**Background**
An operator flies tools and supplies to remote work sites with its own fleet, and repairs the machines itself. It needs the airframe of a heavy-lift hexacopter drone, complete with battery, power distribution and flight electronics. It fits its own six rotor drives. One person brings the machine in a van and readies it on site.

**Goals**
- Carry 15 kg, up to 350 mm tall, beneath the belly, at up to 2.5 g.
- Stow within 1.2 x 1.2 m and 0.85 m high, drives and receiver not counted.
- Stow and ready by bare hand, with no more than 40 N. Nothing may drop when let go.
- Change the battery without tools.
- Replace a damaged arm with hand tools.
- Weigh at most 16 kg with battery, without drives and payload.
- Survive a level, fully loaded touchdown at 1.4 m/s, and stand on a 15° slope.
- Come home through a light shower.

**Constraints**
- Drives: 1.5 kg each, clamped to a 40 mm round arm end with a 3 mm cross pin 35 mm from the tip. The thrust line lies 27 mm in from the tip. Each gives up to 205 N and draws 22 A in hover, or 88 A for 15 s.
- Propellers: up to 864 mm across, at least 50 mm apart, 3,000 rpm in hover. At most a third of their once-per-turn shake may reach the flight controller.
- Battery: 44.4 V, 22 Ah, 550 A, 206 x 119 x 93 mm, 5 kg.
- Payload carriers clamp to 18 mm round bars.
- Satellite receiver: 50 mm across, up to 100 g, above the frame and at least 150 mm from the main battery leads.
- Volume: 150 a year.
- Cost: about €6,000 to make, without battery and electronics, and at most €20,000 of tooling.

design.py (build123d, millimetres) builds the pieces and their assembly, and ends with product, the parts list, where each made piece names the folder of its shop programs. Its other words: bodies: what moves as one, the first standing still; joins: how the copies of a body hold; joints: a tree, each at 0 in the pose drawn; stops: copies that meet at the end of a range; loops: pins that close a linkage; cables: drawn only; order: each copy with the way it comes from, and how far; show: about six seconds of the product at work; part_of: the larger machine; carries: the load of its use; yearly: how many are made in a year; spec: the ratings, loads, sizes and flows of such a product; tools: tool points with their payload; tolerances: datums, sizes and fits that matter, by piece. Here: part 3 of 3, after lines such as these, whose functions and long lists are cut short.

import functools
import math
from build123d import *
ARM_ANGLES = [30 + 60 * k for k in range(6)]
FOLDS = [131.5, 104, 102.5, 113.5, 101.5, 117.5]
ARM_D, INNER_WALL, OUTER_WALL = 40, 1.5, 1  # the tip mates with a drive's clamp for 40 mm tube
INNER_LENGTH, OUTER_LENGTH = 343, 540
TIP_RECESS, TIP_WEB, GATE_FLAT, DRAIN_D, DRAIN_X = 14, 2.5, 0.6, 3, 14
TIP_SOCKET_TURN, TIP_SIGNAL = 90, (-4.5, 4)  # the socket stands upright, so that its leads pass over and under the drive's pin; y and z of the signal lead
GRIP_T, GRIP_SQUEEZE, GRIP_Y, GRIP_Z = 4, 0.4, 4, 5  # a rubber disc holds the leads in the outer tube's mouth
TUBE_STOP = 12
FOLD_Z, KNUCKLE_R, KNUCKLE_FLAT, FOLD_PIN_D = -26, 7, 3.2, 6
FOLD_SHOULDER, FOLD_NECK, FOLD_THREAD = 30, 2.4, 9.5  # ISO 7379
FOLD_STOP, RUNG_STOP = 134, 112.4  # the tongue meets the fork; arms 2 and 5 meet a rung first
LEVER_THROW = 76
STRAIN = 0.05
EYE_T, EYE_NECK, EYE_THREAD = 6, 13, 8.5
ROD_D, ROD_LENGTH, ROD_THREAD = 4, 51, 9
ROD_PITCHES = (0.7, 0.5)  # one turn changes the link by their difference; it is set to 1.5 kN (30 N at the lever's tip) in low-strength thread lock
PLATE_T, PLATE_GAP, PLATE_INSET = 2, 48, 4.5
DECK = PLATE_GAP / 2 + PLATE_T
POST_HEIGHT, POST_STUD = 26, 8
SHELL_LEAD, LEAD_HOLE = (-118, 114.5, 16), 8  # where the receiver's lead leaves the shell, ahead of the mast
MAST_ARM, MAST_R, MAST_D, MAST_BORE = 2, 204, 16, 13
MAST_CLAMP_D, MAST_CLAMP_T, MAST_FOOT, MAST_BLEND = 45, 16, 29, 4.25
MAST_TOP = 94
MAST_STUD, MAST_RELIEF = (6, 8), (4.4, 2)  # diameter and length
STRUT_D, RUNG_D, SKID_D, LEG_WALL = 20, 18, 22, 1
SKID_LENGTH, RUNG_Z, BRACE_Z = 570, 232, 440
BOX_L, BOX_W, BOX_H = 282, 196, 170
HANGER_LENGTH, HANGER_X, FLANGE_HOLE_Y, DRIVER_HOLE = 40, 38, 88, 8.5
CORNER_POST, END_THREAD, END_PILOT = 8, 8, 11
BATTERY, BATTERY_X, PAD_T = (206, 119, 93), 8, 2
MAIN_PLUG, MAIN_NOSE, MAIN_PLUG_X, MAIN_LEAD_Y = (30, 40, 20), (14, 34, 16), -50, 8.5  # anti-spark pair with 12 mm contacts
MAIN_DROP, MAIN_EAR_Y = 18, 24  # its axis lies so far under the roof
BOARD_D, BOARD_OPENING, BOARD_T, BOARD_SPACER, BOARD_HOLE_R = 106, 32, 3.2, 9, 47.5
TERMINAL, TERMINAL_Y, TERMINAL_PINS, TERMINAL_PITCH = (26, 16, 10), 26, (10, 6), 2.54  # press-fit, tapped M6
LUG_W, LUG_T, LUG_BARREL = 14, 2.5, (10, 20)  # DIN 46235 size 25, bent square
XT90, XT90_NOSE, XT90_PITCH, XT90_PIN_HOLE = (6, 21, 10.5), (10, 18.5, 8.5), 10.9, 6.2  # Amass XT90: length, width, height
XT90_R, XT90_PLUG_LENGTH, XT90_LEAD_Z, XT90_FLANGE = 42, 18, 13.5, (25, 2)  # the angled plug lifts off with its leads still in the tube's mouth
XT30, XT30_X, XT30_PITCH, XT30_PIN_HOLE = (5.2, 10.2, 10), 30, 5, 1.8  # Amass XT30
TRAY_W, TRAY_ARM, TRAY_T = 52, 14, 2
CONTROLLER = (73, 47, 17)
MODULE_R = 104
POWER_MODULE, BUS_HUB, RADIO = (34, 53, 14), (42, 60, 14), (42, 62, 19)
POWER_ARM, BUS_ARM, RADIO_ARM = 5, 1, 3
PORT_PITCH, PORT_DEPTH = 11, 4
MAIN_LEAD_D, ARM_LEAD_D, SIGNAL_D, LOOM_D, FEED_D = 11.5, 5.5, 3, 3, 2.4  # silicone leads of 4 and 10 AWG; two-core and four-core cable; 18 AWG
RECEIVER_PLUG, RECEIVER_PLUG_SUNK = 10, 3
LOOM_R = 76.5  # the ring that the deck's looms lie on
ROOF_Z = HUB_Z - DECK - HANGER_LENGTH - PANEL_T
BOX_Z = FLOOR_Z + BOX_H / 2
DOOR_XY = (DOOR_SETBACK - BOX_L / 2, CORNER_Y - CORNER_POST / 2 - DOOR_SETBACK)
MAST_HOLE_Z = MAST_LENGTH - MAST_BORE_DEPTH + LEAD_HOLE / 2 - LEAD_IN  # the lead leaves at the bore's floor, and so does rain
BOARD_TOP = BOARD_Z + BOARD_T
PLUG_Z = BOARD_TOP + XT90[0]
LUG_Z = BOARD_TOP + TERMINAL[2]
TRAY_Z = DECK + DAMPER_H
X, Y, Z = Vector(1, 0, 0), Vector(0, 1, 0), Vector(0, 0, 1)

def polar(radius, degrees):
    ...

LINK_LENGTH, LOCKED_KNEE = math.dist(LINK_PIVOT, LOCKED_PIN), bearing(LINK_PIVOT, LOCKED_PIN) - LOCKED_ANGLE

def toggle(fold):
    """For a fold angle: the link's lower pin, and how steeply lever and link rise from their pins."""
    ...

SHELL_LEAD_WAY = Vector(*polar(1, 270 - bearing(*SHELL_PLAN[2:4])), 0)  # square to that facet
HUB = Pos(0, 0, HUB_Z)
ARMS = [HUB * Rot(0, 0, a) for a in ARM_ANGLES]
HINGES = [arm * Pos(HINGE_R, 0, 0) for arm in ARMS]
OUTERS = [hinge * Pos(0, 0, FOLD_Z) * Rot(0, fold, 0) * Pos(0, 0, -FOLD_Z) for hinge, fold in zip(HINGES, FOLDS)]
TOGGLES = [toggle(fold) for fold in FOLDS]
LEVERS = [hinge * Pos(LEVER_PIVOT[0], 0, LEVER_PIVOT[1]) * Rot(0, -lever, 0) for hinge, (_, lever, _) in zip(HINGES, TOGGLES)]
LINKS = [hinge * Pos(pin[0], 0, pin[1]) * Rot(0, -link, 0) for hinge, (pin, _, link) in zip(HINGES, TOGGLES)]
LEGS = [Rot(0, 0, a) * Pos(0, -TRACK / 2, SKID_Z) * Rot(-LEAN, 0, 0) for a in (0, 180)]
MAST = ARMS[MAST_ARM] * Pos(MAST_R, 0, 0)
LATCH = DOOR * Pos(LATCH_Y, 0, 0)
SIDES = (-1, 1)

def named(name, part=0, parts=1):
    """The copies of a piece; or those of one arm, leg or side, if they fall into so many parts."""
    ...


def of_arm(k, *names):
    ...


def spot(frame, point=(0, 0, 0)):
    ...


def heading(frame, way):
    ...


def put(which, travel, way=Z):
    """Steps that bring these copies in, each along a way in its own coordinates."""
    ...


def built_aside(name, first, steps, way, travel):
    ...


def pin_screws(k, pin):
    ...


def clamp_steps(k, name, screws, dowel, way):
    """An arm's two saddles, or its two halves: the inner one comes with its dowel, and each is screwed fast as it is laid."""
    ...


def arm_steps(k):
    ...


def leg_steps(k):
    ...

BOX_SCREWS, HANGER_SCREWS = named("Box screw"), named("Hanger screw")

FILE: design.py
box_steps = [
    *put("Roof trim", 10), *put("Main socket", 10, -Z), *put(BOX_SCREWS[20:], 10),
    *put("Box side", 25, -Z), *put("Hanger", 10), *put(HANGER_SCREWS[:4], BOX_H + 15),
    *put("Corner post", BOX_H + 5, -Z), *put(BOX_SCREWS[16:20], 10), *put(BOX_SCREWS[4:12], 10), *put("Box end", 10), *put(BOX_SCREWS[12:16], 10),
    *built_aside("floor", "Box floor-1", [*put("Battery pad", 10), *put("Battery stop", 10), *put("Stop screw", 10)], [0, 0, -1], 20), *put(BOX_SCREWS[:4], 10), *put("Floor rivet", 10)]
door_steps = [
    {"put": ["Battery-1"], "path": [[0, 0, 7], [-260, 0, 0]]}, {"put": named("Battery strap"), "in_place": "tied"}, *put("Main plug", 20, -X),
    *put(["Door washer-1"], 20, -X), *put("Door", 30, -Z), *put(["Door washer-2"], 20, -X), *put("Door pin", 185, -Z), *put("Door clip", 10, -X),
    {"put": ["Latch body-1", "Latch knob-1"], "path": [[0, 5.5, 0], [-20, 0, 0]]}, *put("Latch rivet", 10)]
# Lugs and arm plugs come on their leads, and are fitted from above while the hub is open
order = [
    {"put": ["Bottom plate-1"]}, *put("Grommet", 10), *(step for k in range(6) for step in clamp_steps(k, "Clamp saddle", "Saddle screw", of_arm(k, "Root dowel")[0], -Z)),
    *put("Hub shell", 70, -Z), *put("Hub standoff", 60), *put("Shell screw", 15), *put("Board spacer", 60), *put("Spacer screw", 10),
    *built_aside("board", "Power board-1", [*put("Main terminal", 10), *put("Board socket", 10), *put("Avionics plug", 10)], [0, 0, 1], 60), *put("Board screw", 60),
    *built_aside("box", "Box roof-1", box_steps, [0, 0, -1], 60), *put(HANGER_SCREWS[4:], 70), *put("Main lug", 60), *put("Lug washer", 60), *put("Lug bolt", 60),
    *leg_steps(0), *leg_steps(1), *put("Socket screw", 70), *put("Brace screw", 12), *(step for k in range(6) for step in arm_steps(k)),
    *built_aside("deck", "Top plate-1", [*put("Deck trim", 10), *put("Damper", 10)], [0, 0, 1], 20), *put("Deck screw", 15), *put("Canopy post", 12), *put("Tray", 10),
    *put(["Flight controller-1", "Power module-1", "Bus hub-1", "Radio unit-1"], 10), *put("Canopy", 70), *put("Canopy screw", 12), *door_steps]


def made(name, material, finish, **more):
    return {name: {"folder": name.lower().replace(" ", "_"), "material": material, "finish": finish, **more}}


def tapped(d, pitch, start, end, male=False):
    return {"male": male, "d": d, "pitch": pitch, "from": list(start), "to": list(end)}


def spacer(d, length):
    return {"bought": f"aluminium round spacer M{d} x {length}, threaded, outside {2 * d}", "material": "aluminium", "finish": BLACK,
            "threads": [tapped(d, {3: 0.5, 4: 0.7}[d], (0, 0, 0), (0, 0, length))]}


def unit(name, grams, finish="black plastic", **more):
    return {"bought": name, "material": "plastic", "finish": finish, "grams": grams, **more}


BLACK, BRIGHT, DARK = "black anodised", "stainless steel", "#202020 zinc flake"
ALLOY, SHEET, HARDENED = "aluminium 6061-T6", "aluminium 5052-H32", "stainless steel 420"
ARM_RIVET = {"bought": "blind rivet 4 x 8, dome, aluminium, grip 3 to 5", "material": "aluminium AlMg3.5", "finish": "aluminium", "grams": 0.7, "set": True}
BUSH = {"bought": "wrapped composite bush 6 x 8 x 6, PTFE-lined", "material": "steel with PTFE lining", "finish": "grey steel", "grams": 0.9}
CONICAL_WASHER = {"bought": "conical spring washer DIN 6796 for M6, 6.4 x 14 x 1.5, 8600 N when flat", "material": "spring steel", "finish": "zinc flake", "grams": 1.43}
QUARTER_TURN = {"bought": "quarter-turn latch with wing knob and sprung detent, rivet-on, grip 9.2", "material": "zinc", "finish": "black paint"}
SMALL_RIVET = {"bought": "blind rivet 3.2 x 6, dome, aluminium, grip 1.5 to 3.5", "material": "aluminium AlMg3.5", "finish": "aluminium", "grams": 0.34, "set": True}
ROD_END = ROD_LENGTH / 2

pieces = {}
for piece in ("Bottom plate", "Top plate", "Clamp saddle", "Clamp half", "Inner tube", "Mast disc", "Lower rung", "Rung",
              "Skid tee", "Rung tee", "Brace tee", "Leg socket", "Corner post"):
    pieces |= made(piece, ALLOY, BLACK)
# The struts are the gear's spring: they take a touchdown of 37 kg at 1.6 m/s before they yield; the skids bend only until their tees meet the ground
for piece in ("Inner sleeve", "Outer sleeve", "Thrust sleeve", "Lever", "Outer tube", "Strut", "Skid"):
    pieces |= made(piece, "aluminium 7075-T6", BLACK)
for piece in ("Box floor", "Box roof", "Box side", "Box end", "Door", "Tray"):
    pieces |= made(piece, SHEET, BLACK)
for piece in ("Lever pin", "Knee pin", "Lug pin"):
    pieces |= made(piece, HARDENED, BRIGHT)
for piece in ("Collar", "Skid cap", "Battery pad", "Lead grip"):
    pieces |= made(piece, "rubber EPDM", "black rubber")
for piece, pitch in zip(("Coarse eye", "Fine eye"), ROD_PITCHES):
    pieces |= made(piece, "stainless steel 304", BRIGHT, threads=[tapped(ROD_D, pitch, (EYE_NECK, 0, 0), (EYE_NECK - EYE_THREAD, 0, 0))])
pieces |= {
    **made("Link rod", HARDENED, BRIGHT, threads=[tapped(ROD_D, pitch, (0, 0, side * ROD_END), (0, 0, side * (ROD_END - ROD_THREAD)), True) for side, pitch in zip(SIDES, ROD_PITCHES)]),
    **made("Mast clamp", ALLOY, BLACK, threads=[tapped(MAST_STUD[0], 1, (0, 0, MAST_FOOT), (0, 0, ARM_D / 2))]),
    **made("Mast rod", ALLOY, BLACK, threads=[tapped(MAST_STUD[0], 1, (0, 0, -MAST_RELIEF[1]), (0, 0, -MAST_STUD[1]), True)]),
    **made("Door pin", "stainless steel 303", BRIGHT),
    **made("Canopy", "ABS", "#cf2027 paint"),
    **made("Hub shell", "ASA", "black plastic"),
    **made("Battery stop", "acetal (POM)", "black plastic"),
    **made("Root insert", ALLOY, "aluminium"),
    **made("Tip insert", "PA6-GF30", "black plastic"),
    **made("Power board", "FR4", "green"),

    # Screws in metal, the canopy's posts and the mast's stud are set in thread lock; the covers' screws have a nylon patch, since thread lock cracks ABS
    **{name: {"bought": size, "finish": finish} for name, size, finish in (
        # Bolts at 3 N m and plate screws at 2: friction and dowels hold an arm's root with about 330 N m, against 172 at full thrust
        ("Clamp bolt", "ISO4762 M4x30", DARK), ("Saddle screw", "ISO7380 M4x8", DARK), ("Deck screw", "ISO7380 M4x8", DARK), ("Root dowel", "ISO2338 5x10", BRIGHT),
        ("Fold nut", "ISO7040 M5", BRIGHT), ("Tip screw", "TAPPING 2.2x9.5", BRIGHT), ("Lug bolt", "ISO4762 M6x12", BRIGHT), ("Stop screw", "ISO7380 M3x8", DARK),
        ("Shell screw", "ISO7380 M3x10", DARK), ("Canopy screw", "ISO7380 M3x8", DARK), ("Skid tee screw", "ISO7380 M3x8", BRIGHT), ("Brace screw", "ISO7380 M3x8", DARK),
        ("Inner pinch screw", "ISO4762 M3x12", DARK), ("Outer pinch screw", "ISO4762 M3x12", DARK), ("Mast screw", "ISO4762 M3x12", DARK),
        ("Pin screw with thread lock", "ISO7380 M4x6", BRIGHT), ("Socket screw", "ISO7380 M4x10", DARK), ("Hanger screw", "ISO7380 M4x10", DARK),
        ("Box screw", "ISO7380 M3x6", DARK), ("Board screw", "ISO7380 M3x8", BRIGHT), ("Spacer screw", "ISO7380 M3x5", BRIGHT),
        ("Door washer", "NYLON M4", "black plastic"), ("Door clip", "DIN6799 3.2", DARK))},
    "Inner rivet": ARM_RIVET, "Outer rivet": ARM_RIVET, "Leg rivet": SMALL_RIVET, "Strut rivet": SMALL_RIVET, "Floor rivet": SMALL_RIVET, "Latch rivet": SMALL_RIVET,
    "Hub standoff": spacer(3, PLATE_GAP), "Board spacer": spacer(3, BOARD_SPACER), "Hanger": spacer(4, HANGER_LENGTH),
    "Canopy post": {"bought": f"male-female hexagon standoff M3 x {POST_HEIGHT} + {POST_STUD}, 5.5 across flats, aluminium", "material": "aluminium", "finish": BLACK,
                    "threads": [tapped(3, 0.5, (0, 0, 0), (0, 0, -POST_STUD), True), tapped(3, 0.5, (0, 0, POST_HEIGHT), (0, 0, POST_HEIGHT - POST_STUD))]},
    "Fold screw": {"bought": "shoulder screw 6 x 30, M5, ISO 7379, 12.9", "material": "alloy steel 12.9", "finish": DARK, "grams": 10.4,
                   "threads": [tapped(5, 0.8, (0, 0, -FOLD_NECK), (0, 0, -FOLD_THREAD), True)]},
    "Fold bush": BUSH, "Lug bush": BUSH, "Eye bush": BUSH,
    "Friction washer": {"bought": "sintered bronze friction washer 8.2 x 14 x 1, dry", "material": "sintered bronze", "finish": "dark bronze", "grams": 0.7},
    "Disc spring": CONICAL_WASHER,
    "Lug washer": CONICAL_WASHER,  # at 3 N m it keeps 2.5 kN on the lug as tin and copper settle, and stands 0.035 higher than modelled
    "Latch body": QUARTER_TURN | {"grams": 14}, "Latch knob": QUARTER_TURN | {"grams": 10},
    "Grommet": {"bought": "rubber grommet for a 40 mm hole, 40 x 32, 2 mm panel", "material": "rubber", "finish": "black rubber", "grams": 6.93, "flexible": True},
    "Deck trim": {"bought": "rubber U edge trim for a 2 mm panel, cut to length", "material": "rubber", "finish": "black rubber", "grams": 4, "flexible": True},
    "Roof trim": {"bought": "rubber U edge trim for a 1.2 mm panel, cut to length", "material": "rubber", "finish": "black rubber", "grams": 1.8, "flexible": True},
    "Damper": {"bought": "hollow silicone damping ball 14 x 12 for 6.5 mm holes, 0.5 N/mm", "material": "silicone", "finish": "black rubber", "grams": 0.9, "flexible": True},
    "Battery": unit("lithium polymer battery pack 12S, 44.4 V 22 Ah, 25 C, with BMS protection, fuse and thermistor", 5000),
    "Battery strap": {"bought": "hook-and-loop battery strap 25 x 500", "material": "webbing", "finish": "black fabric", "grams": 14, "flexible": True},
    "Lever strap": {"bought": "hook-and-loop cinch strap 16 x 250, with buckle", "material": "webbing", "finish": "red fabric", "grams": 4, "flexible": True},
    "Main socket": unit("anti-spark panel socket with 12 mm contacts, 60 V 300 A, 600 A at peak", 65,
                        threads=[tapped(3, 0.5, (0, side * MAIN_EAR_Y, 0), (0, side * MAIN_EAR_Y, -END_THREAD)) for side in SIDES]),
    "Main plug": unit("anti-spark plug with 12 mm contacts, 60 V 300 A, 600 A at peak, pulled by hand as the main switch", 60),
    "Main terminal": {"bought": "press-fit power terminal, 60 pins, tapped M6, 350 A, 700 A at peak", "material": "brass", "finish": "tin", "grams": 35,
                      "threads": [tapped(6, 1, (0, 0, TERMINAL[2]), (0, 0, 1))]},
    "Main lug": {"bought": "angled tubular cable lug 25 mm2 for M6, its barrel in heat-shrink", "material": "copper", "finish": "tin", "grams": 13},
    "Board socket": unit("Amass XT90 upright board socket, 45 A, 90 A at peak", 8, "yellow plastic"),
    "Lead plug": unit("XT90 angled cable plug, 45 A, 90 A at peak", 8, "yellow plastic"),
    "Drive socket": unit("XT90 panel socket with signal contacts, 45 A, 90 A at peak", 10),
    "Receiver plug": {"bought": "four-pole CAN cable plug in a rubber boot for an 8 mm hole, with dust cap", "material": "rubber", "finish": "black rubber", "grams": 1.5},
    "Avionics plug": unit("Amass XT30 board socket with its plug, 15 A", 3, "yellow plastic"),
    "Flight controller": unit("flight controller 5 V 2.5 W, with gyros, accelerometers, barometer and 8 motor outputs", 87),
    "Power module": unit("power module 11 to 60 V in, 5 V 3 A and 12 V 2 A out, with battery monitor", 41),
    "Bus hub": unit("CAN bus hub 12 V 0.5 W, 6 ports", 48),
    "Radio unit": unit("radio link air unit 12 V 6 W, with its own cooling fan and aerials", 95),
}

bodies, joints, loops, stops, joins, locked = {"frame": []}, [], [], [], [], {}
for k, (fold, (pin, lever, link)) in enumerate(zip(FOLDS, TOGGLES)):
    n, a, axis = k + 1, functools.partial(of_arm, k), heading(ARMS[k], Y)
    over_leg = ARM_ANGLES[k] % 180 == 90
    limit = RUNG_STOP if over_leg else FOLD_STOP
    _, lever_at_limit, link_at_limit = toggle(limit)
    knee = [round(link - lever - between, 2) for between in (link_at_limit - lever_at_limit, LOCKED_KNEE)]
    at_limit = [*a("Outer tube"), "Lower rung-2" if ARM_ANGLES[k] == 90 else "Lower rung-1"] if over_leg else a("Outer sleeve", "Inner sleeve")
    friction = [a("Friction washer")[1], *a("Thrust sleeve")]  # pressed together by the disc springs; through the loop they hold the open lever and its link too
    locked[f"link {n}"] = knee[1]
    # The toggle's pins float between their end screws; each is counted with the piece that is outermost on it
    bodies[f"arm {n}"] = a("Outer sleeve", "Outer tube", "Lead grip", "Tip insert", "Drive socket", "Tip screw", "Outer rivet", "Outer pinch screw", "Fold bush", "Friction washer",
                           "Lever strap", "Lug pin") + pin_screws(k, 2)
    bodies[f"lever {n}"] = a("Lever", "Lever pin", "Knee pin") + pin_screws(k, 0) + pin_screws(k, 1)
    bodies[f"link {n}"] = a("Link rod", "Coarse eye", "Fine eye", "Eye bush")
    joints += [
        {"name": f"fold {n}", "type": "hinge", "on": "frame", "moves": f"arm {n}", "at": spot(HINGES[k], (0, 0, FOLD_Z)), "axis": axis, "range": [-fold - STRAIN, limit - fold],
         "holds_by": friction},
        {"name": f"lever {n}", "type": "hinge", "on": "frame", "moves": f"lever {n}", "at": spot(LEVERS[k]), "axis": axis},  # its swing is set by the loop, not by a range
        {"name": f"link {n}", "type": "hinge", "on": f"lever {n}", "moves": f"link {n}", "at": spot(LEVERS[k], (LEVER_THROW, 0, 0)), "axis": axis, "range": knee,
         "holds_by": friction}]
    loops.append({"between": [f"link {n}", f"arm {n}"], "at": spot(LINKS[k]), "axis": axis})
    stops += [{"joint": f"fold {n}", "at": -fold - STRAIN, "between": a("Outer sleeve", "Inner sleeve")}, {"joint": f"fold {n}", "at": limit - fold, "between": at_limit},
              {"joint": f"link {n}", "at": knee[0], "between": at_limit}, {"joint": f"link {n}", "at": knee[1], "between": a("Lever", "Outer tube")}]
    joins += [[half, *a("Inner tube"), "clamp"] for half in a("Clamp saddle", "Clamp half")]
    seats = a("Outer sleeve", "Outer sleeve", "Inner sleeve", "Inner sleeve", "Coarse eye", "Fine eye") + a("Clamp saddle", "Clamp half")[::2]
    joins += [[one, seat, "press"] for one, seat in zip(a("Fold bush", "Lug bush", "Eye bush", "Root dowel"), seats)]
    joins += [[*a("Link rod", eye), "glue"] for eye in ("Coarse eye", "Fine eye")]  # thread lock, which a spanner breaks to set the link again
    joins += [[*a(one, other), how] for one, other, how in (
        ("Inner sleeve", "Inner tube", "clamp"), ("Outer sleeve", "Outer tube", "clamp"), ("Root insert", "Inner tube", "glue"), ("Tip insert", "Outer tube", "glue"),
        ("Lever strap", "Outer tube", "tie"), ("Lead grip", "Outer tube", "press"), ("Collar", "Inner tube", "press"), ("Lead plug", "Board socket", "press"))] + [[*a("Board socket"), "Power board-1", "solder"]]
for n in range(1, 5):
    leg = (n + 1) // 2
    joins += [[f"Skid tee-{n}", f"Strut-{n}", "clamp"], [f"Skid cap-{n}", f"Skid-{leg}", "press"], [f"Skid tee-{n}", f"Skid-{leg}", "glue"],
              *([f"{fitting}-{n}", f"Strut-{n}", "glue"] for fitting in ("Rung tee", "Brace tee", "Leg socket")),  # bonded, then riveted
              [f"Rung tee-{n}", f"Lower rung-{leg}", "glue"], [f"Brace tee-{n}", f"Rung-{leg}", "glue"]]
joins += [["Mast clamp-1", f"Inner tube-{MAST_ARM + 1}", "clamp"], ["Mast disc-1", "Mast rod-1", "glue"], ["Battery pad-1", "Box floor-1", "glue"],
          ["Main plug-1", "Main socket-1", "press"], ["Avionics plug-1", "Power board-1", "solder"], ["Flight controller-1", "Tray-1", "glue"],
          ["Receiver plug-1", "Mast disc-1", "press"], *([terminal, "Power board-1", "press"] for terminal in named("Main terminal")),
          *([name, "Top plate-1", "glue"] for name in ("Power module-1", "Bus hub-1", "Radio unit-1")),
          *([strap, "Battery-1", "tie"] for strap in named("Battery strap"))]
bodies |= {"door": ["Door-1", "Latch body-1", *named("Latch rivet")], "catch": ["Latch knob-1"]}  # the latch holds the door shut; open, it swings free
joints += [
    {"name": "door", "type": "hinge", "on": "frame", "moves": "door", "at": [*DOOR_XY, BOX_Z], "axis": [0, 0, -1], "range": [0, 90], "after": {"catch": 90},
     "holds_by": ["Latch knob-1", "Corner post-4"]},
    {"name": "catch", "type": "hinge", "on": "door", "moves": "catch", "at": spot(LATCH), "axis": [-1, 0, 0], "range": [0, 90], "holds_by": ["Latch knob-1", "Latch body-1"]}]
stops += [{"joint": "door", "at": 0, "between": ["Door-1", "Corner post-4"]}, {"joint": "door", "at": 90, "between": ["Door-1", "Corner post-3"]}]


def at(frame, point, way, body="frame"):
    return [body, spot(frame, point), heading(frame, Vector(way).normalized())]


def cable(d, *points, finish="black rubber"):
    return {"d": d, "finish": finish, "through": list(points)}


def through_arm(k, y, z, end_y, end_z):
    """Along the inner tube, in a free loop round the fold pin, through the grip, and on to the socket in the tip."""
    # The three leads cross the hinge in one braided sleeve; held by the grip, they push their 60 of slack into the inner tube as the arm shuts
    arm, end = f"arm {k + 1}", TUBE_STOP + OUTER_LENGTH - TIP_RECESS - XT90[0]
    return [at(HINGES[k], (-TUBE_STOP, y, z), X), at(OUTERS[k], (TUBE_STOP, y, z), X, arm), at(OUTERS[k], (end, end_y, end_z), X, arm)]


def controller_port(column, side, way=1):
    return at(HUB, (column * PORT_PITCH, side * (CONTROLLER[1] / 2 - PORT_DEPTH), PORT_Z), Y * side * way)


def module_port(k, size, column, way, y=0):
    """A socket in the side that looks to the middle; way is 1 for a lead that ends there."""
    return at(ARMS[k], (MODULE_R - size[0] / 2 + PORT_DEPTH, column * PORT_PITCH + y, DECK + size[2] / 2), X * way)


def round_deck(start, end):
    return [at(HUB * Rot(0, 0, angle), (LOOM_R, 0, DECK + 7), Y) for angle in range(start, end + 1, 20)]


PORT_Z = TRAY_Z + TRAY_T + CONTROLLER[2] / 2
INLET_Z, MAIN_BEND, DROP_Y, DROP_R = ROOF_Z - MAIN_DROP, 37, 34, 51
PACK_END = BATTERY_X - BATTERY[0] / 2
FLOOR = Pos(0, 0, 0)
cables = []
for side, colour in zip(SIDES, ("black rubber", "red rubber")):
    y = side * MAIN_LEAD_Y
    cables += [
        cable(MAIN_LEAD_D, at(FLOOR, (PACK_END, y, INLET_Z - 2 * MAIN_BEND), -X), at(FLOOR, (PACK_END - MAIN_BEND, y, INLET_Z - MAIN_BEND), Z),
              at(FLOOR, (MAIN_PLUG_X - 1.5 * MAIN_PLUG[0], y, INLET_Z), X), finish=colour),
        cable(MAIN_LEAD_D, at(FLOOR, (MAIN_PLUG_X + MAIN_PLUG[0] / 2, y, INLET_Z), X), at(FLOOR, (0, y, INLET_Z + MAIN_BEND), Z), at(HUB, (0, y, LUG_Z - LUG_BARREL[1]), Z), finish=colour),
        cable(FEED_D, at(HUB, (XT30_X, side * XT30_PITCH / 2, BOARD_TOP + 2 * XT30[2]), Z), at(ARMS[POWER_ARM], (52, side * 2 - 9, DECK + 5), X),
              module_port(POWER_ARM, POWER_MODULE, -1, 1, side * 2), finish=colour)]
for k, (column, side) in enumerate(((2, 1), (0, 1), (-2, 1), (-2, -1), (0, -1), (2, -1))):
    for pole in SIDES:
        y = pole * XT90_PITCH / 2
        cables.append(cable(ARM_LEAD_D, at(ARMS[k], (XT90_R + XT90[2] / 2, y, PLUG_Z + XT90_LEAD_Z), X), *through_arm(k, pole * GRIP_Y, 0, *polar(y, TIP_SOCKET_TURN))))
    if column:  # the signal lead passes beside the arm's plug, or else over it and down between its two leads
        drop = [at(HUB, (column * PORT_PITCH, side * DROP_Y, DECK + 5), -Z), at(ARMS[k], (60, 5.5 * column * side, 0), X)]
    else:
        drop = [at(ARMS[k], (DROP_R, 0, DECK - 8), -Z), at(ARMS[k], (64, 0, 3), X)]
    cables.append(cable(SIGNAL_D, controller_port(column, side), *drop, *through_arm(k, 0, GRIP_Z, *TIP_SIGNAL)))
cables += [
    cable(LOOM_D, module_port(POWER_ARM, POWER_MODULE, 0, -1), at(HUB, (36, -48, PORT_Z - 3), -X), controller_port(1, -1, -1)),
    cable(LOOM_D, module_port(POWER_ARM, POWER_MODULE, 1, -1), *round_deck(-10, 70), module_port(BUS_ARM, BUS_HUB, -1, 1)),
    cable(LOOM_D, module_port(BUS_ARM, BUS_HUB, 1, -1), *round_deck(110, 190), module_port(RADIO_ARM, RADIO, -1, 1)),
    cable(LOOM_D, module_port(BUS_ARM, BUS_HUB, 0, -1), controller_port(1, 1, -1)),
    cable(LOOM_D, module_port(RADIO_ARM, RADIO, 0, -1), at(HUB, (-36, -48, PORT_Z - 3), X), controller_port(-1, -1, -1)),
    # From the bus hub's outer side down through the deck, out of the shell and up the mast
    cable(LOOM_D, at(ARMS[BUS_ARM], (MODULE_R + BUS_HUB[0] / 2 - PORT_DEPTH, PORT_PITCH, DECK + BUS_HUB[2] / 2), X), at(HUB, (-26, 136, DECK + 7), -X),
          at(HUB, (-44, 118, DECK + 6), (-1, -2, -0.5)), at(HUB, (-74, 104, SHELL_LEAD[2]), -X), at(HUB, SHELL_LEAD, SHELL_LEAD_WAY), at(HUB, (-152, 127, 32), (-2, 0, 1)),
          at(MAST, (0, -12, MAST_FOOT + MAST_HOLE_Z), Y), at(MAST, (0, 0, MAST_FOOT + MAST_HOLE_Z + 12), Z), at(MAST, (0, 0, MAST_TOP - RECEIVER_PLUG_SUNK - RECEIVER_PLUG), Z))]

product = {
    "name": "Heavy-lift hexacopter airframe, folding, without drives",
    "yearly": 150,
    "part_of": "heavy-lift hexacopter",  # the buyer adds six rotor drives; the frame's own axes are worked by hand
    "pieces": pieces,
    "bodies": bodies,
    "joins": joins,
    "joints": joints,
    "stops": stops,
    "loops": loops,
    # Rails and leads
    # 44.4 V, 130 A in hover and 530 A for 15 s at full thrust: 12S 22 Ah pack (550 A) with its own fuse -> anti-spark plug, the main switch, behind the door
    #   -> two 4 AWG leads -> bolted lugs -> power board. The drives stay dead until the radio arms them, and it cuts them too
    # 44.4 V, 22 A in hover and 88 A at 205 N, six times: board socket -> two 10 AWG leads in the arm -> drive socket; its signal pair comes from the flight controller
    # 44.4 V, 0.5 A, fused on the board: XT30 plug -> power module, which also measures the pack's voltage
    # 5 V, 0.5 A: power module -> flight controller. 12 V, 0.6 A: power module -> bus hub -> radio unit and its fan, and the plug on the mast
    # Data: the buyer's receiver on the mast -> bus hub -> flight controller (CAN); radio unit -> flight controller (serial, with the motor cut)
    "cables": cables,
    "order": order,
    # The holes of all rivets, dowels and the drives' pins are drilled through tube and fitting at once, in the jig that sets their length and roll
    "tolerances": {"together": [["Inner sleeve", "Inner tube"], ["Outer sleeve", "Outer tube"]]},
    # A payload of 15 kg is clamped to the two upper rungs; it and the pack are carried at 2.5 g
    "tools": [{"on": f"Rung-{k + 1}", "at": spot(leg, (0, 0, BRACE_Z - RUNG_D / 2)), "payload_kg": 7.5} for k, leg in enumerate(LEGS)],
    "carries": [{"on": named("Rung"), "newtons": 370}, {"on": ["Battery pad-1"], "newtons": 125}],
    "show": [*({"move": {name: locked[name] for name in (f"link {n}", f"link {n + 3}")}, "seconds": 1.3} for n in (2, 1, 3)), {"move": dict.fromkeys(locked, 0), "seconds": 2.1}],
    # The buyer's rotors hover at 3000 rpm; each lifts 205 N at most, 525 from its fold
    "spec": {"grams": 12500, "volts": 44.4, "use": "vehicle, outdoor", "rpm": 3000, "loads": [{"joint": "fold 1", "newton_metres": 108}]},
}
